Hello,

We sell parts for model cars and small robots through our own web shop. We want our own standard-size RC servo, for steering, throttle and light robot joints, at 300,000 a year. We can pay 5 euros each, packed.

Most returns are servos stripped by a knock on the wheel or burnt out against a blocked one. The horn must take a 1.2 N m knock, and a blocked wheel must not destroy the motor. Buyers should be able to change worn gears with hand tools and no soldering. We post in padded bags, so a 1 m drop onto concrete must not crack the servo or loosen its lead.

At 6 V we need 0.92 N m peak, 350 degrees a second unloaded and no more than 9 W. It must turn 90 degrees each way and sustain 0.33 N m, enough for 1.6 kg on a 20 mm horn. Free play at the horn should stay under 1 degree. Weight is 65 g at most.

It must fit what our customers own:
- a 41 x 20.5 mm opening in a 2 mm plate, entered with the lead attached
- M4 screws or rubber mounts on 48.4 x 10 mm centres
- output shaft 10.2 mm from the middle of that pattern, at the lead's end
- horns with the 25-tooth spline, 5.9 mm across, and an M3 screw
- receivers giving 4.8 to 6 V and a pulse every 20 ms, 1.5 ms at centre, on three 0.64 mm square pins at 2.54 mm pitch

From the face that rests on the plate there is 31 mm of room below and 21 mm above, shaft included.

It is used indoors and on dry, dusty tracks, from -10 to 40 °C. It need not be waterproof.

Regards

## Design

**1. What reaches the horn**

- Peak torque on a 20 mm horn is 0.92 / 0.02 = 46 N. The 1.6 kg load needs 1.6 × 9.81 × 0.02 = 0.31 N m, inside the sustained 0.33.
- The 1.2 N m knock sizes teeth, shaft and end stops. The blocked wheel sets the current limit.

**2. A brushed motor and four gear stages**

- A brushless motor would last longer, but it and its driver cost more. The price decides for a bought brushed can, 17 × 20 mm, 16,000 rpm free at 6 V.
- 350 degrees a second is 58 rpm, so the ratio may be at most 274. I take 49/10 × 49/12 × 49/12 × 42/13 = 264.
- Three stages would need 6.4 each. A 49-tooth wheel would then want a pinion of under 8 teeth. Four stages keep every pinion at 10 or more.
- The first three stages are module 0.3, our finest hob. The last is 0.4, because it carries the most force.
- At about 95% a stage the train passes 81%. With current limited to 1.43 A, the output gives (1.43 - 0.12) × 3.4 mN m/A × 264 × 0.81 = 0.95 N m.
- At 4.8 V the motor could still draw 4.8 / 2.5 = 1.9 A, so peak torque remains and only speed falls.

**3. Folding the train into the opening**

- With every gear on its own pin in a row, the centres add up to 38.15 mm. With the motor's and output gear's radii that is 55 mm, too long for the opening.
- So gears A and C share one pin and gear B stands almost over the motor. Motor and output gear then span 37.05 mm.
- The motor stands upright, so all shafts are parallel and all gears are plain spurs.
- The case width sets the output gear: 17.4 mm over its teeth in a room of about 18.

**4. Brass wheels on steel pinions**

- The knock puts 1.2 / 0.0084 = 143 N on an output tooth. Its root sees 143 / (4.7 × 0.4 × 0.3) = 254 MPa, where 0.3 is the tooth's form factor. Acetal breaks far below that. Brass yields at about 310.
- The pinions have fewer, weaker teeth that mesh more often, so A, B and C are case-hardened 16MnCr5.
- A hob cannot run out against a wheel. Each compound gear is therefore a wheel pressed on its pinion's spigot.
- Gear C loads its 2 mm pin to about 500 MPa in bending at the knock, so the pin is hardened. Its upper end presses on the cover with 128 N / (2 × 2.4 mm) = 27 MPa.

**5. Play against binding**

- The shaft centres are set by moulded seats, each within a 0.11 mm zone, and cold nylon draws them closer. A machined metal bearing plate would hold them better, but adds a costly piece.
- I keep the moulded seats and thin the teeth: 0.04 mm on both the output gear and its pinion, and 0.052 in all at each finer mesh.
- At the output that is 0.08 / 8.4 rad = 0.55 degree, and 0.7 with the other meshes. Pins and bearings bring it to an estimated 1.3. This misses the 1 degree target. Thicker teeth are no cure, because a binding mesh stops the servo. Settling pins add 0.2. Centres moulded 0.055 mm too wide add 2 × 0.055 × tan 20° = 0.04 mm a mesh, or 0.4 degree at the horn over all four, which makes 1.9. So I ask the buyer: will 2 degrees do, if the first servos measure no more, or should I work out the play and the price with the metal bearing plate?

**6. Output shaft, bearings and stops**

- Gear and shaft are one brass piece. At the groove below the spline, 5.2 mm across around the M3 thread, the knock gives 49 MPa in shear.
- A plain nylon bore would be cheaper, but its wear adds to the play. Two ball bearings stand 10.1 mm apart. At peak torque the upper one takes 71 N from the horn and up to 33 N from the mesh.
- Each bearing is pressed by its outer ring and slides on its inner one. No press force goes through the balls, and the gears lift out.
- A 1.5 mm spring pin in the gear meets two cover lugs at 100 degrees each way, 10 past the last command and 10 before the potentiometer's track ends. The knock puts 1.2 / 0.0064 = 188 N on it, so a rib braces each lug to the wall.

**7. Three mouldings and four screws**

- An aluminium case would shed heat better, but machining it at this volume does not fit the price. Glass-filled nylon, PA6-GF30, is light and stiff enough for the shaft seats.
- The tabs belong to the top cover, which also holds the upper bearing and stop lugs. Their loads reach the chassis without crossing a seam.
- Snap hooks would save the screws but suffer from repeated opening. Four 2 × 32 screws run from the base through the middle case and bite 6.1 mm into the top cover.
- Lips at the seams and shielded bearings hinder dust. There are no seals.

**8. Feedback, board and lead**

- The potentiometer sits under the output and its shaft rises through the lower bearing's hollow tower. It reads the output itself, so gear play does not falsify the reading.
- The board lies below it, beside the motor. It limits the current and, after 2 s of stall, drops to 0.57 A, the sustained level. The winding's heat falls from 5.1 W to 0.8 W.
- A grommet pinched in the lower seam grips the lead. It sits low, so that the case can swing into the opening lead first.

**9. Making at 300,000 a year**

- Case pieces: injection moulded, with 0.5 degree of draft on the outer walls and most walls near 1 mm. The tool steel for the shaft seats is trimmed at try-out.
- Drive insert (acetal) and grommet (TPE): injection moulded.
- Wheels: turned and hobbed from C360 brass.
- Pinions A, B and C: turned, reamed, hobbed, hardened, spigot ground. The spigot stays below the tooth roots, so the hob runs clear.
- Motor pinion: free-cutting steel, turned, reamed and hobbed.
- Output gear: turned, milled, hobbed, spline broached. The groove at the spline's foot takes the chips.
- Board: FR4, etched and reflowed.
- Bought: motor, potentiometer, bearings, pins, screws, lead and plug.

**10. Assembly and service**

1. Press wheels on pinions, the motor pinion on its shaft, and stop pin, insert and lower bearing into the output gear. Press the upper bearing into the top cover.
2. Fit the motor from below and screw it from above. Fit the potentiometer and its screw from below.
3. Press in both gear pins. Lower gear A, gear B, the output gear and gear C, all greased. Close the top cover.
4. Thread the grommet on the lead, solder the wires, and fit board, grommet and bottom cover.
5. Drive the four screws and fit the plug. Teach the controller its centre and ends, trim its current limit, and check the running current.

To change gears A, B, C or the output gear, take out the four screws, hold the bottom cover in place and lift the top cover. No wire is touched.

**11. Check against the brief**

- Opening: met, body 40.4 × 20 mm in 41 × 20.5. Swinging in with the lead: to be tested.
- Mounting: met, 4.4 mm holes on 48.4 × 10. Shaft offset: met, 10.2 mm.
- Horn: met on size, 25 teeth, 5.9 mm, M3 thread 6 mm deep.
- Receiver plug and pulse: plug met at 2.54 mm pitch; pulse control and running at 4.8 V to be tested.
- Room: met, 27.7 mm of the 31 below and 18.2 of the 21 above.
- Mass: not shown yet. About 60 g against 65 leaves little, and the loaded board and the lead are still to be weighed.
- Peak torque: 0.95 N m calculated, to be tested.
- Speed: 16,000 / 264 gives 364 degrees a second before grease drag, to be tested.
- Power: 6 × 1.43 = 8.6 W. A limiter set 10% high would draw 9.4 W and miss the 9, so each board's limit must be trimmed to stay under 9 / 6 = 1.5 A, and its accuracy is to be tested.
- Sustained torque: 0.57 A, winding temperature to be tested.
- Travel: met, 90 degrees each way, with the stops at 100.
- Knock: teeth and shaft hold by calculation; the nylon lugs are to be tested.
- Free play: missed, about 1.3 degrees, and 1.5 once the pins settle; up to 1.9 where the moulded centres lie widest.
- Blocked wheel, drop, dust and temperature range: to be tested.
- Gear change with hand tools: met for gears A, B, C and the output gear; missed for the motor pinion, which is pressed on a soldered motor. The motor's two wires must plug into the board, so that motor and pinion are changed as one spare; the connector adds to the price, and its room on the board has to be worked out.
- Price: not costed. The brushed motor, moulded case and moulded shaft seats serve it, but parts, labour and packing must be added up against the 5 euros before release.

Weak spots: the brass flanks bed in under heavy load and are not made for endless stalling. If every moulding error falls the same way, the fine meshes can run tight; the running-current check must catch those servos. Some that barely pass it must also be run at -10 °C, where the nylon draws the centres closer still.

The model that follows still has the soldered motor and no metal plate. I won't release it before the motor's connector is drawn in, the price is added up and the buyer has answered on the free play.

design.py (build123d, millimetres) builds the pieces and their assembly, and ends with product, the parts list, where each made piece names the folder of its shop programs. Its other words: bodies: what moves as one, the first standing still; joins: how the copies of a body hold; joints: a tree, each at 0 in the pose drawn; stops: copies that meet at the end of a range; couples: gears, screws, belts and cables; cables: drawn only; order: each copy with the way it comes from, and how far; show: about six seconds of the product at work; yearly: how many are made in a year; spec: the ratings, loads, sizes and flows of such a product; drives: what moves each axis; tools: tool points with their payload; tolerances: datums, sizes and fits that matter, by piece. Part 1 of 2:

FILE: design.py
"""Standard-size RC servo with a four-stage metal gear train."""

from math import acos, asin, cos, degrees, pi, radians, sin, tan

from build123d import *


# ---- Case. Its three pieces share one origin, under the middle of the base.
LENGTH, WIDTH, CORNER = 40.4, 20, 1.2  # at the upper seam, the widest place; for the standard chassis opening of 41 x 20.5
LOWER_SEAM, UPPER_SEAM, SHOULDER = 4, 27.7, 37
DRAFT = 0.5
TAPER = (UPPER_SEAM - LOWER_SEAM) * tan(radians(DRAFT))  # what the draft takes off a side at the lower seam
EDGE, BLEND, SEAM = 0.6, 0.3, 0.1
WALL, COVER_WALL, HOUSING_WALL, RIB = 1.2, 0.95, 0.9, 1
ROOM_INSET = TAPER + COVER_WALL  # the inside of the wall at the lower seam
LIP, SLIP, PLAY, LEAD_IN = 0.8, 0.05, 0.1, 0.2  # the covers' lips; the play a side of a pilot, and of a plain seat
SCREW_X, SCREW_Y, SCREW_BOSS = 17.8, 7.6, 1.9
SCREW_D, SCREW_LENGTH, SCREW_THREAD, SCREW_PITCH = 2, 32, 12, 0.6
SCREW_HEAD, SCREW_HEAD_HEIGHT, SCREW_SEAT = 3.2, 1.4, 1.8
PILOT_D, CLEARANCE_D, COUNTERBORE_D = 1.7, 2.2, 3.4

# ---- Mounting tabs: the standard servo pattern, for M4 screws or rubber mounts
TAB_SPAN, TAB_WIDTH, TAB_THICK, TAB_CORNER, TAB_COVE = 54, 19, 2.5, 1.5, 0.4
MOUNT_X, MOUNT_Y, MOUNT_D, MOUNT_SLOT = 48.4, 10, 4.4, 2.8
GUSSET_WIDTH, GUSSET_HEIGHT, GUSSET_SETBACK = 1.6, 1.8, 0.3

# ---- Top of the cover
OUTPUT_X = 10.2
HOUSING_WIDTH, HOUSING_D, HOUSING_TOP, HOUSING_BLEND = 17.5, 19.5, 38.9, 6
PAD_X, PAD_LENGTH, PAD_WIDTH, PAD_TOP = -7.6, 12.8, 17.7, 39.4
FIELD_RIM, FIELD_DEPTH = 0.8, 0.2
DIMPLE_X, DIMPLE_D, DIMPLE_DEPTH, PIP_D = -3.9, 3.4, 0.35, 1.2
PIN_CAP_X, PIN_CAP_D = -1.3, 4.6
BULGE_X, BULGE_D, BULGE_TOP = -10.8, 11.6, 38.5
BOSS_D, BOSS_TOP, NECK_D, NECK_TOP, SHAFT_HOLE = 13.2, 40.6, 10.8, 41.3, 6.3
CEILING = HOUSING_TOP - 1.1

# ---- Gear train, 264 : 1. Each stage: module, pinion's teeth, wheel's teeth, profile shift (pinion out, wheel in)
STAGE_A = (0.3, 10, 49, 0.4)
STAGE_B = (0.3, 12, 49, 0.45)
STAGE_C = (0.3, 12, 49, 0.35)
STAGE_OUT = (0.4, 13, 42, 0.25)
PRESSURE_ANGLE, THINNING, TIP_ROOM = 20, 0.012, 0.3  # a pinion's thinning and its wheel's make the mesh's backlash
WHEEL_THINNING, OUT_THINNING = 0.04, 0.04  # room for the scatter of the moulded centres: on wheels A to C, and on both the output gear and its pinion
FILM, END_PLAY, FACE_GAP = 0.05, 0.2, 0.4  # under a gear, over it, and between the faces of neighbours


def centres(stage):
    return stage[0] * (stage[1] + stage[2]) / 2


def ratio(stage):
    return stage[2] / stage[1]


def pinion_of(stage):
    return stage[0], stage[1], stage[3]


def wheel_of(stage):
    return stage[0], stage[2], -stage[3]


def tip_radius(module, teeth, shift):
    return module * (teeth / 2 + shift + 1)


MIDDLE_X = OUTPUT_X - centres(STAGE_OUT)
FAR_X = MIDDLE_X - centres(STAGE_B)
MOTOR_X = MIDDLE_X - centres(STAGE_A)
WELL_R = tip_radius(*wheel_of(STAGE_A)) + TIP_ROOM + SLIP
PASSAGE_R = WELL_R - LEAD_IN  # gear A goes straight down past the far pin's boss

# ---- Deck, pins and the levels of the gears
DECK = 23.2
DECK_TOP = DECK + WALL
MIDDLE_PIN_D, MIDDLE_PIN, MIDDLE_PIN_Z = 2, 15, DECK
FAR_PIN_D, FAR_PIN, FAR_PIN_Z = 1.5, 10, 28.3
SOCKET_WALL = 1.1
RUNNING, SOCKET_PRESS, SOCKET_SLIP = 0.02, 0.015, 0.01  # on a pin's diameter: in a gear, in the middle case, and in the top cover
FAR_SLIP = 0.06  # the far pin's socket in the top cover takes up what the two mouldings differ in pitch
PIN_BAND, PILOT_BAND, BEARING_BAND, SEAT_POSITION = 0.035, 0.04, 0.05, 0.11  # the shafts' moulded seats: each way on the diameter, and the zone of the axis
A_Z, A_FACE, A_HUB_D, A_HUB, A_TEETH = 25.2, 1, 6, 1.3, 2.1
B_Z, B_FACE, B_HUB_D, B_HUB, B_TEETH = A_Z + A_HUB + FACE_GAP, 1.3, 10.5, 6.6, 3.1
B_RECESS_D, B_RECESS = 8.5, 4
C_Z, C_FACE, C_TEETH = A_Z + A_HUB + A_TEETH + FILM, 2.6, 5.1
C_NOSE_D, C_NOSE = 3, 0.15  # the plain land on which gear C stands on gear A, clear of both pinions' teeth
C_RECESS_D, C_RECESS = 5, 0.9  # the cover's socket reaches into wheel C
GEAR_TOP = C_Z + C_NOSE + C_TEETH + C_FACE
A_SPIGOT_D, B_SPIGOT_D, C_SPIGOT_D, BREAK = 3, 2.8, 4, 0.15
PRESS = {A_SPIGOT_D: 0.02, B_SPIGOT_D: 0.02, C_SPIGOT_D: 0.04}  # ground spigots in reamed brass
BRIDGE_D, BRIDGE_ROOF, BRIDGE_TOP = 7, 26.9, 27.9
MOTOR_PINION_Z, MOTOR_PINION, MOTOR_PRESS = 24.6, 2, 0.02

# ---- Output gear and shaft
SHAFT_TOP, SHAFT_D, SPLINE_LENGTH, SPLINE_CHAMFER = 45.9, 6, 4, 0.4
SPLINE_D, SPLINE_ROOT_D, SPLINE_TEETH, SPLINE_ANGLE, SPLINE_FLAT = 5.9, 5.3, 25, 90, 0.08  # the 25T V serration of standard servo horns
RUN_OUT_D, RUN_OUT = 5.2, 0.4  # chip room for the broach at the spline's foot
HORN_THREAD, HORN_PITCH, HORN_THREAD_DEPTH, HORN_DRILL_DEPTH = 3, 0.5, 6, 8  # for the M3 horn screw
OUT_Z, OUT_HUB_D, OUT_HUB, OUT_FACE, COLLAR_D = 26.8, 11, 2, 4.7, 6.5
UPPER_BEARING, UPPER_BEARING_Z = (6, 10, 3), 36.9  # MR106ZZ
COVER_PRESS, JOURNAL_SLIP = 0.03, 0.015  # it is pressed into the cover, and slides over the shaft
COLLAR_TOP = UPPER_BEARING_Z - END_PLAY
LOWER_BEARING = (5, 9, 3)  # MR95ZZ
RECESS_PRESS, TOWER_SLIP = 0.01, 0.02  # it is pressed into the gear, and slides over the tower
RING, RING_RELIEF = 0.5, 0.3  # the land of a bearing's ring, and the step that keeps a shoulder off the other ring
INSERT_LENGTH, INSERT_WIDTH, INSERT_HEIGHT = 6, 4, 2.4
CRUSH, CRUSH_R, CRUSH_PITCH = 0.1, 0.3, 1.8  # the insert is this much tight across, in its slot and at its ribs
INSERT_Z = OUT_Z + LOWER_BEARING[2] + RING_RELIEF
STOP_R, STOP_PIN_D, STOP_PIN, STOP_PROUD, LUG_WIDTH, BRACE_ANGLE = 6.4, 1.5, 6, 2.1, 2, 45
COMMAND, TRAVEL = 90, 100  # degrees each way: the most that can be commanded, and the hard stops
TOWER_D, TOWER_RIB_TOP = 7.4, OUT_Z - FACE_GAP

# ---- Motor, potentiometer and board
MOTOR_D, MOTOR_LENGTH, MOTOR_SHAFT, MOTOR_BOSS_D, MOTOR_BOSS = 17, 20, 1.5, 5, 0.8
MOTOR_SCREW_D, MOTOR_SCREW_LENGTH, MOTOR_SCREW_Y, MOTOR_TAP = 1.6, 3, 5.5, 2.5
TAG_X, TAG_Y, TAG_LENGTH, TAG_THICK = 3, 5, 1.6, 0.3
POCKET_R, POCKET_DEPTH, POCKET_TIE = 8.7, 4.5, 5.5
POT_SIDE, POT_HEIGHT, POT_SHAFT, POT_FLAT, POT_SEAT = 11, 5, 3, 1.6, 2.5
POT_TAG_Y, POT_TAG_PITCH, POT_PROUD = -4.5, 2.5, 0.2  # it stands proud of its screw's boss, so that the head clamps it
POT_SCREW_X, POT_SCREW_LENGTH, POT_SCREW_FLANGE = OUTPUT_X - POT_SIDE / 2 - 2, 4.5, 6
BOARD_X, BOARD_Z, BOARD_LENGTH, BOARD_WIDTH, BOARD_THICK, BOARD_CORNER = 7.4, 9, 16.4, 17.2, 1, 1
LEDGE_SPAN, LEDGE_Y = 11, 7.9
# Wire holes, from the board's middle
PAD_ROW = 6.8
LEAD_PADS = [(PAD_ROW, k * 2) for k in (-1, 0, 1)]  # ground, supply, signal
MOTOR_PADS = [(x, -7.2) for x in (-3.9, 0.8)]
POT_PADS = [(PAD_ROW, 5.6 + k * 1.6) for k in (-1, 0, 1)]  # ground, wiper, 3.3 V
POWER_HOLE, POT_HOLE = 0.8, 0.6

# ---- Lead, grommet and plug
CORE_D, WIRE_D = 1.25, 0.9
LEAD_SLOT, PINCH = 1.1, 0.4  # the grommet's slot grips the lead, and the case pinches its neck
GROMMET_X, GROMMET_Z, GROMMET_NECK = LENGTH / 2 - ROOM_INSET, 3.4, 1  # from the inner face of the end wall; low, so that the case swings into its opening
NOTCH_WIDTH, NOTCH_HEIGHT, GROMMET_FLANGE, GROMMET_LENGTH, GROMMET_TAPER = 5.8, 2.6, 0.6, 3.5, 10
PLUG_LENGTH, PLUG_WIDTH, PLUG_THICK, PLUG_PITCH = 14, 7.7, 2.6, 2.54  # JR servo plug, for 0.64 square pins
PLUG_GRIP, PLUG_GRIP_WIDTH, PLUG_GRIP_THICK = 6, 8.5, 3
CAVITY, CONTACT_LENGTH, CONTACT_Z = 1.7, 11, 2
PLUG = Location((71.5, -11, 12.5), (-62, 0, 20))
# The middle core's way from the grommet to the plug: three and a half loose coils
COILS = [(28.5, -1.5, 3.5), (32, -9.5, 1.5), (32.5, -19, 5), (34, -23, 14.5), (35, -19, 23), (35.5, -10, 27), (37.5, 0, 23), (40.5, 3, 13), (42.5, -3, 3),
         (44.5, -13.5, 1.5), (45.5, -20.5, 7.5), (47, -20.5, 18.5), (49.5, -15, 25), (51.5, -7, 23.5), (52.5, -3, 13.5), (52.5, -7.5, 3),
         (51.5, -17, 2.5), (53, -21, 12.5), (55.5, -16.5, 21.5), (57.5, -8, 22), (59, -1.5, 15.5), (62, -2, 4.5), (64.5, -10, 1), (68.5, -14.5, 5.5)]

UP = (Align.CENTER, Align.CENTER, Align.MIN)
DOWN = (Align.CENTER, Align.CENTER, Align.MAX)
CORNERS = [(sx, sy) for sx in (-1, 1) for sy in (-1, 1)]
SCREWS = [(sx * SCREW_X, sy * SCREW_Y) for sx, sy in CORNERS]
LEDGES = [(BOARD_X + sx * LEDGE_SPAN / 2, sy) for sx, sy in CORNERS]


def level(z):
    return Plane.XY.offset(z)


def polar(radius, angle):
    return radius * cos(angle), radius * sin(angle)


def rim(builder, z):
    """The edges that the last feature has left at height z."""
    return builder.edges(Select.LAST).filter_by(lambda e: abs(e.bounding_box().min.Z - z) + e.bounding_box().size.Z < 1e-3)


def circles(builder, z, diameter):
    """The round edges of that diameter at height z."""
    return builder.edges().filter_by(GeomType.CIRCLE).filter_by(lambda e: abs(e.arc_center.Z - z) < 1e-3 and abs(2 * e.radius - diameter) < 0.08)


def case_outline(z, inset=0, boss=0):
    """The case's plan at height z, drawn in by inset, less four screw bosses of radius boss."""
    with BuildSketch(level(z)) as plan:
        RectangleRounded(LENGTH - 2 * inset, WIDTH - 2 * inset, max(CORNER - inset, BLEND))
        if boss:
            with Locations(*[(sx * (SCREW_X + WIDTH / 4), sy * (SCREW_Y + WIDTH / 4)) for sx, sy in CORNERS]):
                RectangleRounded(2 * boss + WIDTH / 2, 2 * boss + WIDTH / 2, boss, mode=Mode.SUBTRACT)
    return plan.sketch


def housing_outline(z, start, inset=0):
    """The raised gear housing: straight from x = start to the round over the output gear."""
    with BuildSketch(level(z)) as plan:
        with Locations(((start + OUTPUT_X) / 2, 0)):
            RectangleRounded(OUTPUT_X - start, HOUSING_WIDTH - 2 * inset, EDGE)
        with Locations((OUTPUT_X, 0)):
            Circle(HOUSING_D / 2 - inset)
        fillet(plan.vertices().filter_by(lambda v: abs(v.Y) > HOUSING_WIDTH / 4).group_by(Axis.X)[-1], HOUSING_BLEND + inset)
    return plan.sketch


def lug_outline(z, within):
    """The two lugs that the stop pin meets, from the bearing's ring out into the wall; a rib braces each past wheel C against that wall."""
    start = UPPER_BEARING[1] / 2 + 2 * LEAD_IN
    with BuildSketch(level(z)) as plan:
        for side, flank in ((-1, Align.MIN), (1, Align.MAX)):
            with Locations(Location((OUTPUT_X, 0, 0), side * TRAVEL)):
                with Locations((start, side * (STOP_PIN_D + LUG_WIDTH) / 2)):
                    Rectangle(WIDTH / 2, LUG_WIDTH, align=(Align.MIN, Align.CENTER))
                with Locations(Location((start, side * (STOP_PIN_D / 2 + LUG_WIDTH), 0), side * BRACE_ANGLE)):
                    Rectangle(WIDTH / 2, RIB, align=(Align.MIN, flank))
        fillet(plan.vertices().sort_by_distance((OUTPUT_X, 0, 0))[4:6], BLEND)  # the crotch between lug and rib
        add(within, mode=Mode.INTERSECT)
    return plan.sketch


def spline_groove(k):
    """The corners of the spline's groove k, from outside the crests down to its flat and out again."""
    root, out, angle = SPLINE_ROOT_D / 2, SPLINE_D / 2, (2 * k + 1) * pi / SPLINE_TEETH
    mouth = SPLINE_FLAT / 2 + (out - root) * tan(radians(SPLINE_ANGLE / 2))
    corners = (out, -mouth), (root, -SPLINE_FLAT / 2), (root, SPLINE_FLAT / 2), (out, mouth)
    return [(x * cos(angle) - y * sin(angle), x * sin(angle) + y * cos(angle)) for x, y in corners]


def gear_outline(z, module, teeth, shift, thinning=THINNING):
    """Involute teeth at height z, the first one on +x."""
    pitch, pressure = module * teeth / 2, radians(PRESSURE_ANGLE)
    base, root, tip = pitch * cos(pressure), pitch + module * (shift - 1.25), tip_radius(module, teeth, shift)
    foot, thick = max(root, base), module * (pi / 2 + 2 * shift * tan(pressure)) - thinning
    flank = [(r, thick / (2 * pitch) + tan(pressure) - pressure - tan(acos(base / r)) + acos(base / r)) for r in (foot, (foot + tip) / 2, tip)]
    step, heel, land = 2 * pi / teeth, flank[0][1], flank[2][1]
    with BuildLine() as tooth:
        for side in (-1, 1):
            ThreePointArc(*[polar(r, side * half) for r, half in flank])
            if foot > root:
                Line(polar(root, side * heel), polar(foot, side * heel))
        ThreePointArc(polar(tip, -land), polar(tip, 0), polar(tip, land))
        ThreePointArc(polar(root, heel), polar(root, step / 2), polar(root, step - heel))
    with BuildSketch(level(z)) as plan:
        make_face([place * edge for place in PolarLocations(0, teeth).local_locations for edge in tooth.edges()])
    return plan.sketch


def notch_outline():
    """The grommet's notch, which the lower seam divides."""
    with BuildSketch(Plane.YZ.offset(GROMMET_X - WALL)) as notch:
        with Locations((0, GROMMET_Z)):
            RectangleRounded(NOTCH_WIDTH, NOTCH_HEIGHT, EDGE)
    return notch.sketch


def blended_boss(builder, x, diameter, foot, top):
    with BuildSketch(level(foot)) as plan, Locations((x, 0)):
        Circle(diameter / 2)
    extrude(plan.sketch, top - foot, taper=2)
    fillet(rim(builder, top) + circles(builder, foot, diameter), BLEND)


def cove(outline):
    """The blend round the foot of a raised outline, as far as the cover's shoulder is flat."""
    with BuildPart(mode=Mode.PRIVATE) as foot:
        extrude(case_outline(SHOULDER, -WALL), -BLEND)
        extrude(outline, 2 * BLEND, taper=DRAFT)
        fillet(foot.faces().filter_by(Plane.XY).sort_by(Axis.Z)[1].inner_wires()[0].edges(), BLEND)
        extrude(case_outline(SHOULDER, EDGE + SEAM), WALL, both=True, mode=Mode.INTERSECT)
    return foot.part


# ---------------------------------------------------------------- Mouldings
def make_top_cover():
    tab_top, ring_r = UPPER_SEAM + TAB_THICK, UPPER_BEARING[1] / 2
    seat_d, seat_depth = UPPER_BEARING[1] - COVER_PRESS, UPPER_BEARING[2]
    sockets = ((MIDDLE_X, MIDDLE_PIN_D, SOCKET_SLIP, GEAR_TOP - C_RECESS + END_PLAY, MIDDLE_PIN_Z + MIDDLE_PIN),
               (FAR_X, FAR_PIN_D, FAR_SLIP, B_Z + B_HUB + B_TEETH + END_PLAY, FAR_PIN_Z + FAR_PIN))
    with BuildPart() as cover:
        # Mounting tabs with open holes; a gusset and a cove tie each to the body
        with BuildSketch(level(UPPER_SEAM)):
            RectangleRounded(TAB_SPAN, TAB_WIDTH, TAB_CORNER)
        extrude(amount=TAB_THICK, taper=DRAFT)
        fillet(rim(cover, tab_top), LEAD_IN)
        with BuildSketch(level(tab_top)), GridLocations(MOUNT_X, MOUNT_Y, 2, 2):
            Circle(MOUNT_D / 2)
        extrude(amount=-TAB_THICK, taper=DRAFT, mode=Mode.SUBTRACT)
        fillet(circles(cover, tab_top, MOUNT_D), LEAD_IN)
        with BuildSketch(level(tab_top)), GridLocations(TAB_SPAN, MOUNT_Y, 2, 2):
            Rectangle(TAB_SPAN - MOUNT_X, MOUNT_SLOT)
        extrude(amount=-TAB_THICK, taper=DRAFT, mode=Mode.SUBTRACT)
        with BuildSketch(Plane.XZ.shift_origin((0, 0, tab_top))):
            toe, heel = TAB_SPAN / 2 - GUSSET_SETBACK, LENGTH / 2 - BLEND
            Polygon((-toe, 0), (toe, 0), (heel, GUSSET_HEIGHT), (-heel, GUSSET_HEIGHT), align=None)
        extrude(amount=GUSSET_WIDTH / 2, both=True)
        with BuildSketch(Plane.XZ.shift_origin((0, 0, tab_top))):
            Rectangle(LENGTH + TAB_COVE, 2 * TAB_COVE)
            with GridLocations(LENGTH + 1.5 * TAB_COVE, 0, 2, 1), Locations((0, TAB_COVE)):
                Circle(TAB_COVE + SLIP / 5, mode=Mode.SUBTRACT)
        extrude(amount=TAB_WIDTH / 2 - EDGE, both=True)
        # Body
        extrude(case_outline(UPPER_SEAM), SHOULDER - UPPER_SEAM, taper=DRAFT)
        fillet(rim(cover, SHOULDER), EDGE)
        # The bulge over gear B, the gear housing, and the two-step boss round the shaft
        blended_boss(cover, BULGE_X, BULGE_D, SHOULDER, BULGE_TOP)
        extrude(housing_outline(SHOULDER - WALL, PAD_X, -WALL * tan(radians(DRAFT))), HOUSING_TOP - SHOULDER + WALL, taper=DRAFT)
        fillet(rim(cover, HOUSING_TOP), BLEND)
        add(cove(housing_outline(SHOULDER, PAD_X)))
        blended_boss(cover, OUTPUT_X, BOSS_D, HOUSING_TOP, BOSS_TOP)
        blended_boss(cover, OUTPUT_X, NECK_D, BOSS_TOP, NECK_TOP)
        # Label pad with the cap over the middle pin, its sunk field and the round dimple
        with BuildSketch(level(SHOULDER)):
            with Locations((PAD_X, 0)):
                RectangleRounded(PAD_LENGTH, PAD_WIDTH, 2 * LEAD_IN)
            with Locations((PIN_CAP_X, 0)):
                Circle(PIN_CAP_D / 2)
        extrude(amount=PAD_TOP - SHOULDER, taper=DRAFT)
        fillet(rim(cover, PAD_TOP), LEAD_IN)
        with BuildSketch(level(SHOULDER), mode=Mode.PRIVATE) as pad, Locations((PAD_X, 0)):
            RectangleRounded(PAD_LENGTH, PAD_WIDTH, 2 * LEAD_IN)
        add(cove(pad.sketch))
        with BuildSketch(level(PAD_TOP)), Locations((PAD_X, 0)):
            RectangleRounded(PAD_LENGTH - 2 * FIELD_RIM, PAD_WIDTH - 2 * FIELD_RIM, BLEND)
        extrude(amount=-FIELD_DEPTH, taper=10, mode=Mode.SUBTRACT)
        with Locations((DIMPLE_X, 0, PAD_TOP - FIELD_DEPTH - DIMPLE_DEPTH)):
            Cone(DIMPLE_D / 2 - DIMPLE_DEPTH, DIMPLE_D / 2, DIMPLE_DEPTH, align=UP, mode=Mode.SUBTRACT)
            Cone(PIP_D / 2, PIP_D / 4, DIMPLE_DEPTH - SLIP, align=UP)
        # The room for the gears
        extrude(case_outline(UPPER_SEAM, COVER_WALL, SCREW_BOSS - LEAD_IN), SHOULDER - WALL - UPPER_SEAM, taper=DRAFT, mode=Mode.SUBTRACT)
        extrude(housing_outline(SHOULDER - WALL, PAD_X - PAD_LENGTH / 2 + HOUSING_WALL, HOUSING_WALL), CEILING - SHOULDER + WALL, taper=DRAFT, mode=Mode.SUBTRACT)
        with BuildSketch(level(SHOULDER - WALL)), Locations((BULGE_X, 0)):
            Circle(BULGE_D / 2 - WALL)
        extrude(amount=BULGE_TOP - SHOULDER, taper=DRAFT, mode=Mode.SUBTRACT)
        # Bearing ring, pin bosses and the stop's lugs
        with BuildSketch(level(CEILING)), Locations((OUTPUT_X, 0)):
            Circle(ring_r + WALL)
        extrude(amount=UPPER_BEARING_Z - CEILING, taper=2)
        for x, pin_d, _, mouth, _ in sockets:
            with BuildSketch(level(CEILING)), Locations((x, 0)):
                Circle(pin_d / 2 + SOCKET_WALL)
            extrude(amount=mouth - CEILING, taper=2)
        extrude(lug_outline(CEILING, housing_outline(0, PAD_X, HOUSING_WALL / 2)), SHOULDER - WALL - CEILING)
        extrude(lug_outline(SHOULDER - WALL, case_outline(0, COVER_WALL / 2)), OUT_Z + OUT_HUB + OUT_FACE + END_PLAY + TIP_ROOM - SHOULDER + WALL)
        # Bearing seat, shaft hole, pin sockets and screw pilots
        with Locations((OUTPUT_X, 0, UPPER_BEARING_Z)):
            Cylinder(seat_d / 2, seat_depth, align=UP, mode=Mode.SUBTRACT)
            Cylinder(ring_r - RING, seat_depth + RING_RELIEF, align=UP, mode=Mode.SUBTRACT)
            Cylinder(SHAFT_HOLE / 2, NECK_TOP - UPPER_BEARING_Z, align=UP, mode=Mode.SUBTRACT)
        chamfer(circles(cover, UPPER_BEARING_Z, seat_d), BLEND)
        for x, pin_d, slip, mouth, pin_top in sockets:
            with Locations((x, 0, mouth)):
                Cylinder((pin_d + slip) / 2, pin_top + END_PLAY - mouth, align=UP, mode=Mode.SUBTRACT)
            chamfer(circles(cover, mouth, pin_d + slip), BREAK)
        with Locations(*[(x, y, UPPER_SEAM) for x, y in SCREWS]):
            Cylinder(PILOT_D / 2, SCREW_SEAT + SCREW_LENGTH + 1 - UPPER_SEAM, align=UP, mode=Mode.SUBTRACT)
        chamfer(circles(cover, UPPER_SEAM, PILOT_D), LEAD_IN)
    return cover.part


def make_middle_case():
    lip_inset, tower_top = COVER_WALL + SLIP, OUT_Z + LOWER_BEARING[2]
    far_seat, middle_seat = B_Z + B_RECESS - FILM, A_Z - FILM
    with BuildPart() as case:
        extrude(case_outline(UPPER_SEAM), LOWER_SEAM - UPPER_SEAM, taper=DRAFT)
        chamfer(case.edges().group_by(Axis.Z)[-1] + case.edges().group_by(Axis.Z)[0], SEAM)
        # The lip for the top cover, and the well for the gears
        extrude(case_outline(UPPER_SEAM, lip_inset, SCREW_BOSS), LIP, taper=3)
        with BuildSketch(level(UPPER_SEAM + LIP)):
            RectangleRounded(LENGTH - 2 * (lip_inset + LIP + SEAM), WIDTH - 2 * (lip_inset + LIP + SEAM), BLEND)
        extrude(amount=-LIP, mode=Mode.SUBTRACT)
        extrude(case_outline(UPPER_SEAM, lip_inset + LIP + SEAM, SCREW_BOSS + LEAD_IN), DECK_TOP - UPPER_SEAM, taper=DRAFT, mode=Mode.SUBTRACT)
        # Tower of the lower bearing, ribbed to three walls
        with BuildSketch(level(DECK_TOP)), Locations((OUTPUT_X, 0)):
            Circle(TOWER_D / 2)
            Rectangle(RIB, WIDTH - 2 * WALL)
            Rectangle(LENGTH / 2 - WALL - OUTPUT_X, RIB, align=(Align.MIN, Align.CENTER))
        extrude(amount=TOWER_RIB_TOP - DECK_TOP, taper=DRAFT)
        with Locations((OUTPUT_X, 0, TOWER_RIB_TOP)):
            Cylinder(LOWER_BEARING[0] / 2 + RING, OUT_Z - TOWER_RIB_TOP, align=UP)
        with BuildSketch(level(UPPER_SEAM)), Locations((MIDDLE_X, 0)):
            Circle(WELL_R)
        extrude(amount=DECK_TOP - UPPER_SEAM, taper=DRAFT, mode=Mode.SUBTRACT)
        with Locations((OUTPUT_X, 0, OUT_Z)):
            Cylinder((LOWER_BEARING[0] - TOWER_SLIP) / 2, LOWER_BEARING[2], align=UP)
        chamfer(rim(case, tower_top), LEAD_IN)
        # Bridge over the motor pinion, open toward gear A, and the pin bosses
        with BuildSketch(level(DECK_TOP)):
            with Locations((MOTOR_X, 0)):
                Circle(BRIDGE_D / 2)
            with Locations((MIDDLE_X, 0)):
                Circle(WELL_R, mode=Mode.SUBTRACT)
        extrude(amount=BRIDGE_TOP - DECK_TOP, taper=DRAFT)
        with BuildSketch(level(BRIDGE_ROOF)):
            with Locations((FAR_X, 0)):
                Circle(FAR_PIN_D / 2 + SOCKET_WALL)
            with Locations((MIDDLE_X, 0)):
                Circle(PASSAGE_R, mode=Mode.SUBTRACT)
        extrude(amount=far_seat - BRIDGE_ROOF, taper=DRAFT)
        with BuildSketch(level(DECK_TOP)), Locations((MIDDLE_X, 0)):
            Circle(MIDDLE_PIN_D / 2 + SOCKET_WALL)
        extrude(amount=middle_seat - DECK_TOP, taper=2)
        # The room for motor, potentiometer and board
        extrude(case_outline(LOWER_SEAM, ROOM_INSET, SCREW_BOSS), DECK - LOWER_SEAM, taper=DRAFT, mode=Mode.SUBTRACT)
        with BuildSketch(level(DECK)), Locations((MOTOR_X, 0)):  # wall of the motor pocket, tied to both sides
            Circle(POCKET_R + RIB)
            Rectangle(2 * (POCKET_TIE + RIB), WIDTH - WALL)
            Circle(POCKET_R, mode=Mode.SUBTRACT)
            with Locations((POCKET_TIE, 0)):
                Rectangle(LENGTH, LENGTH, align=(Align.MAX, Align.CENTER), mode=Mode.SUBTRACT)
        extrude(amount=-POCKET_DEPTH, taper=DRAFT)
        with BuildSketch(level(DECK)), Locations((MIDDLE_X, 0)):  # with the pocket's wall, the floor that the middle pin stands on
            Rectangle(POT_SCREW_X - MIDDLE_X, MIDDLE_PIN_D + 2 * LEAD_IN, align=(Align.MIN, Align.CENTER))
        extrude(amount=-POT_SEAT, taper=DRAFT)
        with BuildSketch(level(DECK)), Locations((POT_SCREW_X, 0)):
            Circle(SCREW_BOSS)
        extrude(amount=POT_PROUD - POT_HEIGHT, taper=DRAFT)
        with BuildSketch(level(DECK)), Locations((OUTPUT_X, 0)):  # square seat of the potentiometer
            RectangleRounded(POT_SIDE + 2 * RIB, POT_SIDE + 2 * RIB, RIB)
            Rectangle(POT_SIDE + 2 * PLAY, POT_SIDE + 2 * PLAY, mode=Mode.SUBTRACT)
        extrude(amount=-POT_SEAT)
        with BuildSketch(level(DECK)), Locations(*[(x, side * (LEDGE_Y + WALL / 2)) for x, side in LEDGES]):  # ledges of the board
            Rectangle(WALL, WALL + 2 * LEAD_IN)
        extrude(amount=BOARD_Z + BOARD_THICK - DECK, taper=DRAFT)
        # Holes and the grommet's notch
        with BuildSketch(level(DECK)), Locations((MOTOR_X, 0)):
            Circle(MOTOR_BOSS_D / 2 + SLIP)
        extrude(amount=BRIDGE_ROOF - DECK, taper=1, mode=Mode.SUBTRACT)
        with BuildSketch(level(DECK)), Locations((OUTPUT_X, 0)):
            Circle(POT_SHAFT / 2 + LEAD_IN)
        extrude(amount=tower_top - DECK, taper=DRAFT, mode=Mode.SUBTRACT)
        with Locations((MOTOR_X, -MOTOR_SCREW_Y, DECK), (MOTOR_X, MOTOR_SCREW_Y, DECK)):
            Cylinder(MOTOR_SCREW_D / 2 + PLAY, WALL, align=UP, mode=Mode.SUBTRACT)
        with Locations((POT_SCREW_X, 0, DECK)):
            Cylinder(PILOT_D / 2, POT_HEIGHT, align=DOWN, mode=Mode.SUBTRACT)
        chamfer(circles(case, DECK - POT_HEIGHT + POT_PROUD, PILOT_D), LEAD_IN)
        for x, pin_d, floor, mouth in ((MIDDLE_X, MIDDLE_PIN_D, MIDDLE_PIN_Z, middle_seat), (FAR_X, FAR_PIN_D, FAR_PIN_Z, far_seat)):
            with Locations((x, 0, floor)):
                Cylinder((pin_d - SOCKET_PRESS) / 2, mouth - floor, align=UP, mode=Mode.SUBTRACT)
            chamfer(circles(case, mouth, pin_d), BREAK)
        with Locations(*[(x, y, LOWER_SEAM) for x, y in SCREWS]):
            Cone(CLEARANCE_D / 2, CLEARANCE_D / 2 + TAPER, UPPER_SEAM - LOWER_SEAM, align=UP, mode=Mode.SUBTRACT)
        extrude(notch_outline(), 3 * WALL, mode=Mode.SUBTRACT)
    return case.part


def make_bottom_cover():
    lip_inset = ROOM_INSET + PLAY
    with BuildPart() as cover:
        extrude(case_outline(LOWER_SEAM, TAPER), -LOWER_SEAM, taper=DRAFT)
        fillet(cover.edges().group_by(Axis.Z)[0], BLEND)
        extrude(case_outline(LOWER_SEAM, ROOM_INSET, SCREW_BOSS), WALL - LOWER_SEAM, taper=DRAFT, mode=Mode.SUBTRACT)
        # Pads over the screw heads
        with BuildSketch(level(WALL)):
            RectangleRounded(LENGTH - WALL, WIDTH - WALL, EDGE)
            add(case_outline(0, EDGE / 2, COUNTERBORE_D / 2 + RIB), mode=Mode.SUBTRACT)
        extrude(amount=SCREW_SEAT + RIB - WALL)
        # Lips that enter the middle case between its screw bosses; under the seam they run into the corners
        with BuildSketch(level(WALL)):
            RectangleRounded(LENGTH - WALL, WIDTH - WALL, EDGE)
            Rectangle(LENGTH, WIDTH - 2 * (lip_inset + LIP + SEAM), mode=Mode.SUBTRACT)
            with Locations((MOTOR_X, 0)):
                Rectangle(POCKET_R, WIDTH, mode=Mode.SUBTRACT)
        extrude(amount=LOWER_SEAM + LIP - WALL)
        with BuildSketch(level(LOWER_SEAM)):
            Rectangle(LENGTH, WIDTH)
            Rectangle(2 * (SCREW_X - SCREW_BOSS - SEAM), WIDTH - 2 * lip_inset, mode=Mode.SUBTRACT)
        extrude(amount=LIP, mode=Mode.SUBTRACT)
        # Posts that shut the board in against its ledges
        with BuildSketch(level(WALL)), Locations(*[(x, side * (WIDTH / 2 - lip_inset - WALL / 2)) for x, side in LEDGES]):
            Rectangle(WALL, WALL)
        extrude(amount=BOARD_Z - END_PLAY - WALL, taper=DRAFT)
        # Screw holes and the grommet's notch
        with Locations(*[(x, y, 0) for x, y in SCREWS]):
            Cylinder(COUNTERBORE_D / 2, SCREW_SEAT, align=UP, mode=Mode.SUBTRACT)
            Cylinder(CLEARANCE_D / 2, LOWER_SEAM, align=UP, mode=Mode.SUBTRACT)
        extrude(notch_outline(), 3 * WALL, mode=Mode.SUBTRACT)
    return cover.part


def make_grommet():
    """Its neck lies in the case's notch from x = 0, between an inner flange and the tapered strain relief."""
    wide, high = NOTCH_WIDTH + 2 * GROMMET_FLANGE, NOTCH_HEIGHT + 2 * GROMMET_FLANGE
    with BuildPart() as grommet:
        with BuildSketch(Plane.YZ):
            RectangleRounded(NOTCH_WIDTH, NOTCH_HEIGHT + PINCH, EDGE)
        extrude(amount=GROMMET_NECK)
        with BuildSketch(Plane.YZ):
            RectangleRounded(wide, high, RIB)
        extrude(amount=-RIB)
        with BuildSketch(Plane.YZ.offset(GROMMET_NECK)):
            RectangleRounded(wide, high, RIB)
        extrude(amount=GROMMET_LENGTH, taper=GROMMET_TAPER)
        with BuildSketch(Plane.YZ):
            SlotCenterToCenter(2 * CORE_D, LEAD_SLOT)
        extrude(amount=GROMMET_NECK + GROMMET_LENGTH, both=True, mode=Mode.SUBTRACT)
    return grommet.part


def make_drive_insert():
    """Keyed by its shape in the output gear's slot, and shut in over the tower; crush ribs grip the flats of the potentiometer's shaft."""
    with BuildPart() as insert:
        with BuildSketch():
            SlotOverall(INSERT_LENGTH + CRUSH, INSERT_WIDTH + CRUSH)
            Rectangle(POT_SHAFT + 3 * PLAY, POT_FLAT + 2 * PLAY, mode=Mode.SUBTRACT)
        extrude(amount=INSERT_HEIGHT)
        chamfer(insert.faces().sort_by(Axis.Z)[-1].outer_wire().edges() + insert.faces().sort_by(Axis.Z)[0].inner_wires()[0].edges(), LEAD_IN)
        with Locations((0, 0, LEAD_IN + CRUSH_R)), GridLocations(CRUSH_PITCH, POT_FLAT - CRUSH + 2 * CRUSH_R, 2, 2):  # ribs, with coned lead-ins
            Cylinder(CRUSH_R, INSERT_HEIGHT - LEAD_IN - CRUSH_R, align=UP)
            Cone(CRUSH_R / 3, CRUSH_R, CRUSH_R, align=DOWN)
    return insert.part


# ---------------------------------------------------------------- Gears
def make_output_gear():
    top, collar, gear_top = SHAFT_TOP - OUT_Z, COLLAR_TOP - OUT_Z, OUT_HUB + OUT_FACE
    journal, band, (_, recess_d, recess) = (SHAFT_D - JOURNAL_SLIP) / 2, top - SPLINE_LENGTH, LOWER_BEARING
    with BuildPart() as gear:
        with BuildSketch(Plane.XZ):
            with BuildLine():
                Polyline((0, 0), (OUT_HUB_D / 2 - BREAK, 0), (OUT_HUB_D / 2, BREAK), (OUT_HUB_D / 2, gear_top), (COLLAR_D / 2, gear_top), (COLLAR_D / 2, collar),
                         (journal, collar), (journal, band - BREAK), (SPLINE_D / 2, band), (RUN_OUT_D / 2, band), (RUN_OUT_D / 2, band + RUN_OUT), (SPLINE_D / 2, band + RUN_OUT),
                         (SPLINE_D / 2, top - SPLINE_CHAMFER), (SPLINE_D / 2 - SPLINE_CHAMFER, top), (0, top), close=True)
            make_face()
        revolve(axis=Axis.Z)
        extrude(gear_outline(OUT_HUB, *wheel_of(STAGE_OUT), OUT_THINNING), OUT_FACE)
        # The horn's spline and screw hole
        with BuildSketch(level(top)), PolarLocations(0, SPLINE_TEETH):
            Polygon(*reversed(spline_groove(0)), align=None)
        extrude(amount=RUN_OUT / 2 - SPLINE_LENGTH, mode=Mode.SUBTRACT)
        with Locations((0, 0, top)):
            CounterSinkHole(HORN_THREAD / 2, HORN_THREAD / 2 + BREAK, HORN_THREAD_DEPTH, 90)
            Hole((HORN_THREAD - HORN_PITCH) / 2, HORN_DRILL_DEPTH)
        # Seat of the lower bearing, the slot for the drive insert and the stop pin's hole
        Cylinder((recess_d - RECESS_PRESS) / 2, recess, align=UP, mode=Mode.SUBTRACT)
        Cylinder(recess_d / 2 - RING, recess + RING_RELIEF, align=UP, mode=Mode.SUBTRACT)
        chamfer(circles(gear, 0, recess_d), LEAD_IN)
        with BuildSketch(level(recess + RING_RELIEF)):
            SlotOverall(INSERT_LENGTH, INSERT_WIDTH)
        extrude(amount=INSERT_HEIGHT, mode=Mode.SUBTRACT)
        with Locations((STOP_R, 0, OUT_HUB)):
            Cylinder(STOP_PIN_D / 2, OUT_FACE, align=UP, mode=Mode.SUBTRACT)
    return gear.part


def wheel(stage, face, bore, hub_d=0, hub=0, recess_d=0, recess=0):
    """A brass wheel, standing on its toothed face; the pinion is pressed in from above."""
    with BuildPart() as gear:
        extrude(gear_outline(0, *wheel_of(stage), WHEEL_THINNING), face)
        if hub:
            Cylinder(hub_d / 2, hub, align=UP)
            chamfer(circles(gear, hub, hub_d), LEAD_IN)
        if recess:
            Cylinder(recess_d / 2, recess, align=UP, mode=Mode.SUBTRACT)
        Hole(bore / 2)
        chamfer(circles(gear, hub or face, bore), BREAK)
    return gear.part


def pinion(stage, face, spigot_d, spigot, pin_d, nose=0, thinning=THINNING):
    """A steel pinion over the spigot that is pressed into its wheel; the pin enters at the spigot."""
    with BuildPart() as gear:
        Cylinder((spigot_d + PRESS[spigot_d]) / 2, spigot, align=UP)
        chamfer(gear.edges().group_by(Axis.Z)[0], BREAK)
        extrude(gear_outline(spigot, *pinion_of(stage), thinning), face)
        if nose:
            with Locations((0, 0, spigot + face)):
                Cylinder(C_NOSE_D / 2, nose, align=UP)
        Hole((pin_d + RUNNING) / 2)
        chamfer(circles(gear, 0, pin_d), SEAM)
    return gear.part


def make_wheel_a():
    return wheel(STAGE_A, A_FACE, A_SPIGOT_D, A_HUB_D, A_HUB)


def make_wheel_b():
    return wheel(STAGE_B, B_FACE, B_SPIGOT_D, B_HUB_D, B_HUB, B_RECESS_D, B_RECESS)


def make_wheel_c():
    return wheel(STAGE_C, C_FACE, C_SPIGOT_D, recess_d=C_RECESS_D, recess=C_RECESS)


def make_pinion_a():
    return pinion(STAGE_B, A_TEETH, A_SPIGOT_D, A_HUB, MIDDLE_PIN_D)


def make_pinion_b():
    return pinion(STAGE_C, B_TEETH, B_SPIGOT_D, B_HUB - B_RECESS, FAR_PIN_D)


def make_pinion_c():
    return pinion(STAGE_OUT, C_TEETH, C_SPIGOT_D, C_FACE - C_RECESS, MIDDLE_PIN_D, C_NOSE, OUT_THINNING)


def make_motor_pinion():
    with BuildPart() as gear:
        extrude(gear_outline(0, *pinion_of(STAGE_A)), MOTOR_PINION)
        Hole((MOTOR_SHAFT - MOTOR_PRESS) / 2)
    return gear.part


def make_board():
    """The bare board; it lies in the case with its parts downward."""
    with BuildPart() as board:
        with BuildSketch():
            RectangleRounded(BOARD_LENGTH, BOARD_WIDTH, BOARD_CORNER)
            for pads, hole in ((LEAD_PADS + MOTOR_PADS, POWER_HOLE), (POT_PADS, POT_HOLE)):
                with Locations(*[(x, -y) for x, y in pads]):
                    Circle(hole / 2, mode=Mode.SUBTRACT)
        extrude(amount=BOARD_THICK)
    return board.part


# ---------------------------------------------------------------- Bought parts
def make_motor():
    with BuildPart() as motor:
        Cylinder(MOTOR_D / 2, MOTOR_LENGTH, align=DOWN)
        fillet(motor.edges().filter_by(GeomType.CIRCLE), EDGE)
        Cylinder(MOTOR_BOSS_D / 2, MOTOR_BOSS, align=UP)
        chamfer(rim(motor, MOTOR_BOSS), LEAD_IN)
        with Locations((0, 0, -MOTOR_LENGTH)):
            Cylinder(MOTOR_BOSS_D / 2, MOTOR_BOSS, align=DOWN)
            with Locations((TAG_X, -TAG_Y), (TAG_X, TAG_Y)):
                Box(TAG_THICK, TAG_LENGTH, TAG_LENGTH, align=DOWN)
        Hole(MOTOR_SHAFT / 2 + 0.02, MOTOR_LENGTH)
        with Locations((0, -MOTOR_SCREW_Y), (0, MOTOR_SCREW_Y)):
            Hole(MOTOR_SCREW_D / 2, MOTOR_TAP)
    return motor.part


def make_motor_shaft():
    with BuildPart() as shaft, Locations((0, 0, FILM - MOTOR_LENGTH)):
        Cylinder(MOTOR_SHAFT / 2, MOTOR_LENGTH - FILM + MOTOR_PINION_Z + MOTOR_PINION - DECK, align=UP)
        chamfer(shaft.edges().filter_by(GeomType.CIRCLE), BREAK)
    return shaft.part


def make_potentiometer():
    with BuildPart() as pot:
        Box(POT_SIDE, POT_SIDE, POT_HEIGHT, align=DOWN)
        fillet(pot.edges().filter_by(Axis.Z), EDGE)
        chamfer(pot.edges().group_by(Axis.Z)[-1], BLEND)
        with Locations(*[(k * POT_TAG_PITCH, POT_TAG_Y, -POT_HEIGHT) for k in (-1, 0, 1)]):
            Box(RIB, TAG_THICK, TAG_LENGTH, align=DOWN)
        Hole(POT_SHAFT / 2 + 0.02, POT_HEIGHT - RIB)
    return pot.part


def make_potentiometer_shaft():
    foot, top = RIB + FILM - POT_HEIGHT, INSERT_Z + INSERT_HEIGHT - 2 * END_PLAY - DECK
    with BuildPart() as shaft:
        with Locations((0, 0, foot)):
            Cylinder(POT_SHAFT / 2, top - foot, align=UP)
        with Locations((0, 0, top)), GridLocations(0, POT_FLAT + POT_SHAFT, 1, 2):
            Box(POT_SHAFT, POT_SHAFT, INSERT_HEIGHT, align=DOWN, mode=Mode.SUBTRACT)
    return shaft.part


def bearing_ring(bearing, outer):
    """One ring of a shielded ball bearing; the sunk shields go with the outer one."""
    bore, outside, width = bearing
    with BuildPart() as ring:
        with BuildSketch():
            Circle(outside / 2 if outer else bore / 2 + RING)
            Circle(outside / 2 - RING if outer else bore / 2, mode=Mode.SUBTRACT)
        extrude(amount=width)
        chamfer(ring.edges().filter_by(GeomType.CIRCLE).group_by(SortBy.RADIUS)[-1 if outer else 0], SEAM)
        if outer:
            with BuildSketch(level(BREAK)):
                Circle(outside / 2 - RING)
                Circle(bore / 2 + RING + SLIP, mode=Mode.SUBTRACT)
            extrude(amount=width - 2 * BREAK)
    return ring.part


def dowel(diameter, length, bore=0):
    with BuildPart() as pin:
        Cylinder(diameter / 2, length, align=UP)
        chamfer(pin.edges().filter_by(GeomType.CIRCLE), BREAK)
        if bore:
            Hole(bore / 2)
    return pin.part


def screw(diameter, length, head, height, flange=0):
    """A pan head screw with a cross recess."""
    with BuildPart() as body:
        Cylinder(head / 2, height, align=UP)
        fillet(rim(body, height), height / 2)
        if flange:
            Cylinder(flange / 2, RING, align=UP)
        Cylinder(diameter / 2, length, align=DOWN)
        chamfer(rim(body, -length), diameter / 8)
        for plane in (Plane.XZ, Plane.YZ):
            with BuildSketch(plane):
                Polygon((-0.3 * head, height), (-0.1 * head, height / 4), (0.1 * head, height / 4), (0.3 * head, height), align=None)
            extrude(amount=diameter / 9, both=True, mode=Mode.SUBTRACT)
    return body.part


def make_plug():
    with BuildPart() as plug:
        Box(PLUG_WIDTH, PLUG_THICK, PLUG_LENGTH, align=UP)
        chamfer(plug.edges().filter_by(Axis.Z).group_by(Axis.Y)[-1], RING)  # the bevels that key it
        Box(PLUG_GRIP_WIDTH, PLUG_GRIP_THICK, PLUG_GRIP, align=UP)
        chamfer(rim(plug, PLUG_GRIP).filter_by(Axis.Y).group_by(SortBy.LENGTH)[-1], BLEND)
        with GridLocations(PLUG_PITCH, 0, 3, 1):  # cavities, pin holes and the contacts' latch windows
            Box(CAVITY, CAVITY, CONTACT_Z + CONTACT_LENGTH, align=UP, mode=Mode.SUBTRACT)
            Box(RIB, RIB, PLUG_LENGTH, align=UP, mode=Mode.SUBTRACT)
            with Locations((0, PLUG_THICK / 2, PLUG_GRIP + RIB)):
                Box(WALL, PLUG_THICK / 2, PLUG_PITCH, align=UP, mode=Mode.SUBTRACT)
    return plug.part


def make_contact():
    with BuildPart() as contact:
        with BuildSketch():
            Rectangle(CAVITY, CAVITY)
            Circle(CORE_D / 2, mode=Mode.SUBTRACT)
        extrude(amount=CONTACT_LENGTH)
    return contact.part


# ---------------------------------------------------------------- Wiring
def cable(diameter, finish, way):
    """A wire of the fixed link, through points with a heading each."""
    return {"d": diameter, "finish": finish, "through": [["case", [round(v, 2) for v in Vector(p)], [round(v, 2) for v in Vector(h).normalized()]] for p, h in way]}

def lead_core(k, finish):
    """Core k (-1, 0, 1) of the flat lead, from its pad through the grommet and the coils to its contact."""
    pad_x, pad_y = LEAD_PADS[k + 1]
    mouth, plug = Vector(GROMMET_X + GROMMET_NECK + GROMMET_LENGTH, 0, GROMMET_Z), Plane(PLUG)
    x, inlet = BOARD_X + pad_x, GROMMET_X - RIB
    way = [((x, pad_y, z), (0, 0, -1)) for z in (BOARD_Z, GROMMET_Z + inlet - x)]
    way += [((inlet, k * CORE_D, GROMMET_Z), (1, 0, 0)), (mouth + (0, k * CORE_D, 0), (1, 0, 0))]
    line = [mouth, *map(Vector, COILS), plug.origin]
    for before, at, after in zip(line, line[1:], line[2:]):
        heading = ((at - before).normalized() + (after - at).normalized()).normalized()
        across = (Vector(1, 0, 0) - heading * heading.X).normalized()
        way.append((at + across * k * CORE_D * (1.5 if after is line[-1] else 1), heading))
    return cable(CORE_D, finish, way + [(plug.from_local_coords((k * PLUG_PITCH, 0, z)), plug.z_dir) for z in (0, 2 * CONTACT_Z)])


def motor_wire(k, finish):
    """Down from its pad, and under the motor to tag k (-1, 1)."""
    pad_x, y = MOTOR_PADS[k > 0]
    x, z, bend = BOARD_X + pad_x, DECK - MOTOR_LENGTH - TAG_LENGTH + WIRE_D / 2, 3.5 * WIRE_D
    tag = Vector(MOTOR_X + TAG_X + TAG_THICK / 2, k * TAG_Y, z)
    toward = (tag - (x, y, z)).normalized()
    return cable(WIRE_D, finish, [((x, y, BOARD_Z), (0, 0, -1)), ((x, y, z + bend), (0, 0, -1)), (toward * bend + (x, y, z), toward), (tag, toward)])


def pot_wire(k, finish):
    """From pad k (-1, 0, 1) to its tag in a loop, which lets the board be drawn out of the case."""
    pad_x, y = POT_PADS[k + 1]
    x, z, bend = BOARD_X + pad_x, BOARD_Z + BOARD_THICK, 3.5 * WIRE_D
    tag = Vector(OUTPUT_X - k * POT_TAG_PITCH, POT_TAG_Y, DECK - POT_HEIGHT - TAG_LENGTH)
    centre = Vector(x - bend - (k + 1.2) * TAG_LENGTH, y - WIRE_D / 3 - bend, z + bend)
    reach = Vector(tag.X - centre.X, tag.Y - centre.Y)
    back = reach.normalized().rotate(Axis.Z, degrees(asin(bend / reach.length)))  # the tangent from the loop to the tag
    return cable(WIRE_D, finish, [((x, y, z), (0, 0, 1)), ((x - bend, centre.Y + bend, z + bend), (-1, 0, 0)), (centre + (0, bend, 0), (-1, 0, 0)),
                                  (centre + back.rotate(Axis.Z, -90) * bend + (0, 0, (k + 1) * WALL), back), (tag, back * (k + 1) + (0, 0, 1))])


def half_tooth(stage):
    """Turns a pinion so that a gap meets its wheel's tooth."""
    return 180 / stage[1]


if __name__ == "__main__":
    case_screw = screw(SCREW_D, SCREW_LENGTH, SCREW_HEAD, SCREW_HEAD_HEIGHT)
    motor_screw = screw(MOTOR_SCREW_D, MOTOR_SCREW_LENGTH, 2 * MOTOR_SCREW_D, 1.3)
    pot_screw = screw(SCREW_D, POT_SCREW_LENGTH, SCREW_HEAD, SCREW_HEAD_HEIGHT, POT_SCREW_FLANGE)
    contact = make_contact()
    assembly = Compound(children=[
        Location() * make_middle_case(),  # Middle case-1
        Location() * make_top_cover(),  # Top cover-1
        Location() * make_bottom_cover(),  # Bottom cover-1
        *[Location((x, y, SCREW_SEAT), (180, 0, 0)) * case_screw for x, y in SCREWS],  # Case screw
        Location((MOTOR_X, 0, DECK)) * make_motor(),  # Motor-1
        Location((MOTOR_X, 0, DECK)) * make_motor_shaft(),  # Motor shaft-1
        Location((MOTOR_X, 0, MOTOR_PINION_Z)) * make_motor_pinion(),  # Motor pinion-1
        *[Location((MOTOR_X, side * MOTOR_SCREW_Y, DECK_TOP)) * motor_screw for side in (-1, 1)],  # Motor screw
        Location((MIDDLE_X, 0, MIDDLE_PIN_Z)) * dowel(MIDDLE_PIN_D, MIDDLE_PIN),  # Middle pin-1
        Location((FAR_X, 0, FAR_PIN_Z)) * dowel(FAR_PIN_D, FAR_PIN),  # Far pin-1
        Location((MIDDLE_X, 0, A_Z)) * make_wheel_a(),  # Wheel A-1
        Location((MIDDLE_X, 0, A_Z), (0, 0, half_tooth(STAGE_B))) * make_pinion_a(),  # Pinion A-1
        Location((FAR_X, 0, B_Z)) * make_wheel_b(),  # Wheel B-1
        Location((FAR_X, 0, B_Z + B_RECESS), (0, 0, half_tooth(STAGE_C))) * make_pinion_b(),  # Pinion B-1
        Location((MIDDLE_X, 0, GEAR_TOP), (180, 0, 180)) * make_wheel_c(),  # Wheel C-1
        Location((MIDDLE_X, 0, GEAR_TOP - C_RECESS), (180, 0, half_tooth(STAGE_OUT))) * make_pinion_c(),  # Pinion C-1
        Location((OUTPUT_X, 0, OUT_Z)) * make_output_gear(),  # Output gear-1
        Location((OUTPUT_X + STOP_R, 0, OUT_Z + OUT_HUB + OUT_FACE + STOP_PROUD - STOP_PIN)) * dowel(STOP_PIN_D, STOP_PIN, STOP_PIN_D / 2),  # Stop pin-1
        Location((OUTPUT_X, 0, INSERT_Z)) * make_drive_insert(),  # Drive insert-1
        Location((OUTPUT_X, 0, UPPER_BEARING_Z)) * bearing_ring(UPPER_BEARING, outer=False),  # Upper bearing inner ring-1
        Location((OUTPUT_X, 0, UPPER_BEARING_Z)) * bearing_ring(UPPER_BEARING, outer=True),  # Upper bearing outer ring-1
        Location((OUTPUT_X, 0, OUT_Z)) * bearing_ring(LOWER_BEARING, outer=False),  # Lower bearing inner ring-1
        Location((OUTPUT_X, 0, OUT_Z)) * bearing_ring(LOWER_BEARING, outer=True),  # Lower bearing outer ring-1
        Location((OUTPUT_X, 0, DECK)) * make_potentiometer(),  # Potentiometer-1
        Location((OUTPUT_X, 0, DECK)) * make_potentiometer_shaft(),  # Potentiometer shaft-1
        Location((POT_SCREW_X, 0, DECK - POT_HEIGHT), (180, 0, 0)) * pot_screw,  # Potentiometer screw-1
        Location((BOARD_X, 0, BOARD_Z + BOARD_THICK), (180, 0, 0)) * make_board(),  # Board-1
        Location((GROMMET_X, 0, GROMMET_Z)) * make_grommet(),  # Grommet-1
        PLUG * make_plug(),  # Plug-1
        *[PLUG * Location((k * PLUG_PITCH, 0, CONTACT_Z)) * contact for k in (-1, 0, 1)],  # Plug contact
    ])

CASE = {"material": "PA6-GF30", "finish": "#2a2c2e plastic"}
BRASS = {"material": "brass C360", "finish": "brass"}
STEEL = {"material": "case-hardening steel 16MnCr5", "finish": "steel"}
SOFT_STEEL = {"material": "free-cutting steel 11SMnPb30", "finish": "steel"}
HARD = {"material": "bearing steel 100Cr6", "finish": "steel"}
MOTOR = "brushed DC motor 17 x 20, 6 V, 16000 rpm and 0.12 A free, 2.5 ohm, 3.4 mNm/A, 7.7 mNm and 2.4 A at stall"
GREASE = "lithium grease NLGI 2, 0.03 g"
POT = "rotary potentiometer 5 kohm linear, 11 mm square, 220 degrees, flatted 3 mm shaft"
JR_PLUG = "JR servo plug, 3 crimp sockets at 2.54 mm, 3 A"
FROM_ABOVE, FROM_BELOW = {"from": [0, 0, 1], "travel": 25}, {"from": [0, 0, -1], "travel": 40}
GREASED = {**FROM_ABOVE, "grease": GREASE}
STALL, SUSTAINED, PROOF, SPEED = 0.92, 0.33, 1.2, 350  # N m at 6 V, N m that the train must bear, and degrees a second


def hinge(name, x, z, **more):
    return {"name": name, "type": "hinge", "on": "case", "moves": name, "at": [x, 0, z], "axis": [0, 0, 1], **more}


def shaft_seats(*seats):
    """A moulding's seats (x, z, diameter, band), measured from the upper seam and the first two of them."""
    features = [{"at": [round(x - diameter / 2, 3), 0, z], "size": [-band, band], "position": SEAT_POSITION} for x, z, diameter, band in seats]
    return {"datums": [[0, (WIDTH - COVER_WALL) / 2, UPPER_SEAM], features[0]["at"], features[1]["at"]], "features": features}


def self_tapping(length, threaded):
    return [{"male": True, "d": SCREW_D, "pitch": -SCREW_PITCH, "from": [0, 0, threaded - length], "to": [0, 0, -length]}]


product = {
    "name": "Standard-size metal-gear RC servo",
    "yearly": 300000,
    "pieces": {
        "Top cover": {"folder": "top_cover", **CASE},
        "Middle case": {"folder": "middle_case", **CASE},
        "Bottom cover": {"folder": "bottom_cover", **CASE},
        "Grommet": {"folder": "grommet", "material": "TPE", "finish": "black rubber"},
        "Drive insert": {"folder": "drive_insert", "material": "acetal (POM)", "finish": "white plastic"},
        "Output gear": {"folder": "output_gear", **BRASS},
        "Wheel A": {"folder": "wheel_a", **BRASS},
        "Wheel B": {"folder": "wheel_b", **BRASS},
        "Wheel C": {"folder": "wheel_c", **BRASS},
        "Motor pinion": {"folder": "motor_pinion", **SOFT_STEEL},
        "Pinion A": {"folder": "pinion_a", **STEEL},
        "Pinion B": {"folder": "pinion_b", **STEEL},
        "Pinion C": {"folder": "pinion_c", **STEEL},
        "Board": {"folder": "board", "material": "FR4", "finish": "green plastic"},
        "Motor": {"bought": MOTOR, "material": "steel DC01", "finish": "zinc steel", "grams": 16,
                  "threads": [{"male": False, "d": MOTOR_SCREW_D, "pitch": 0.35, "from": [0, side * MOTOR_SCREW_Y, 0], "to": [0, side * MOTOR_SCREW_Y, -MOTOR_TAP]} for side in (-1, 1)]},
        "Motor shaft": {"bought": MOTOR, **HARD, "grams": 0.4},
        "Potentiometer": {"bought": POT, "material": "PBT-GF30", "finish": "green plastic", "grams": 1},
        "Potentiometer shaft": {"bought": POT, **BRASS, "grams": 0.6},
        "Upper bearing inner ring": {"bought": "ball bearing MR106ZZ 6 x 10 x 3", **HARD, "grams": 0.25},
        "Upper bearing outer ring": {"bought": "ball bearing MR106ZZ 6 x 10 x 3", **HARD, "grams": 0.5},
        "Lower bearing inner ring": {"bought": "ball bearing MR95ZZ 5 x 9 x 3, play MC5", **HARD, "grams": 0.2},
        "Lower bearing outer ring": {"bought": "ball bearing MR95ZZ 5 x 9 x 3, play MC5", **HARD, "grams": 0.4},
        "Middle pin": {"bought": f"hardened and ground dowel pin {MIDDLE_PIN_D} h6 x {MIDDLE_PIN}", **HARD, "grams": 0.37},
        "Far pin": {"bought": f"hardened and ground dowel pin {FAR_PIN_D} h6 x {FAR_PIN}", **HARD, "grams": 0.14},
        "Stop pin": {"bought": f"heavy coiled spring pin ISO 8748 {STOP_PIN_D} x {STOP_PIN}", "material": "spring steel", "finish": "steel", "grams": 0.06},
        "Motor screw": {"bought": f"ISO7045 M{MOTOR_SCREW_D}x{MOTOR_SCREW_LENGTH}"},
        "Case screw": {"bought": f"thread-forming pan head screw for plastics {SCREW_D} x {SCREW_LENGTH}", "material": "cold-heading steel C10C", "finish": "blackened steel", "grams": 0.8,
                       "threads": self_tapping(SCREW_LENGTH, SCREW_THREAD)},
        "Potentiometer screw": {"bought": f"thread-forming washer head screw for plastics {SCREW_D} x {POT_SCREW_LENGTH}", "material": "cold-heading steel C10C", "finish": "zinc steel", "grams": 0.25,
                                "threads": self_tapping(POT_SCREW_LENGTH, POT_SCREW_LENGTH)},
        "Plug": {"bought": JR_PLUG, "material": "PA6", "finish": "black plastic", "grams": 0.25},
        "Plug contact": {"bought": JR_PLUG, "material": "phosphor bronze", "finish": "brass", "grams": 0.08},
    },
    "bodies": {
        "case": ["Middle case-1"],
        "output": ["Output gear-1", "Stop pin-1", "Drive insert-1", "Potentiometer shaft-1", "Upper bearing inner ring-1", "Lower bearing outer ring-1"],
        "gear C": ["Wheel C-1", "Pinion C-1"],
        "gear B": ["Wheel B-1", "Pinion B-1"],
        "gear A": ["Wheel A-1", "Pinion A-1"],
        "rotor": ["Motor shaft-1", "Motor pinion-1"],
    },
    # Each bearing is pressed by its outer ring on the bench, and its inner ring slides; no press force passes through balls
    "joins": [
        *[[f"Pinion {gear}-1", f"Wheel {gear}-1", "press"] for gear in "ABC"],
        ["Motor pinion-1", "Motor shaft-1", "press"],
        ["Stop pin-1", "Output gear-1", "press"],
        ["Drive insert-1", "Output gear-1", "press"],
        ["Potentiometer shaft-1", "Drive insert-1", "press"],
        *[[f"{pin} pin-1", "Middle case-1", "press"] for pin in ("Middle", "Far")],
        ["Upper bearing outer ring-1", "Top cover-1", "press"],
        ["Lower bearing outer ring-1", "Output gear-1", "press"],
    ],
    "joints": [
        hinge("output", OUTPUT_X, UPPER_BEARING_Z, range=[-TRAVEL, TRAVEL]),
        hinge("gear C", MIDDLE_X, C_Z),
        hinge("gear B", FAR_X, B_Z + B_HUB),
        hinge("gear A", MIDDLE_X, A_Z),
        hinge("rotor", MOTOR_X, DECK),
    ],
    # The controller keeps to 90 degrees each way. The stops lie 10 further, and the potentiometer's track ends 10 beyond them;
    # its seat and linearity err by 5.5 at most, and the calibration after assembly takes that out
    "stops": [{"joint": "output", "at": side * TRAVEL, "between": ["Stop pin-1", "Top cover-1"]} for side in (-1, 1)],
    "couples": [
        {"follows": "gear C", "drive": "output", "ratio": -ratio(STAGE_OUT), "between": ["Pinion C-1", "Output gear-1"]},
        {"follows": "gear B", "drive": "gear C", "ratio": -ratio(STAGE_C), "between": ["Pinion B-1", "Wheel C-1"]},
        {"follows": "gear A", "drive": "gear B", "ratio": -ratio(STAGE_B), "between": ["Pinion A-1", "Wheel B-1"]},
        {"follows": "rotor", "drive": "gear A", "ratio": -ratio(STAGE_A), "between": ["Motor pinion-1", "Wheel A-1"]},
    ],
    # The controller limits the motor to 1.43 A: (1.43 - 0.12) x 3.4 mNm/A x 264 x 0.81 (greased) gives 0.95 N m, and 1.05 with 10% more current.
    # The sustained torque takes 0.57 A, 0.8 W in the winding. 16000 rpm / 264 gives 60 degrees in 0.17 s
    "drives": [{"joint": "output", "by": ["Motor-1", "Motor shaft-1"], "rated": SUSTAINED, "peak": STALL, "speed": SPEED, "brake": False}],
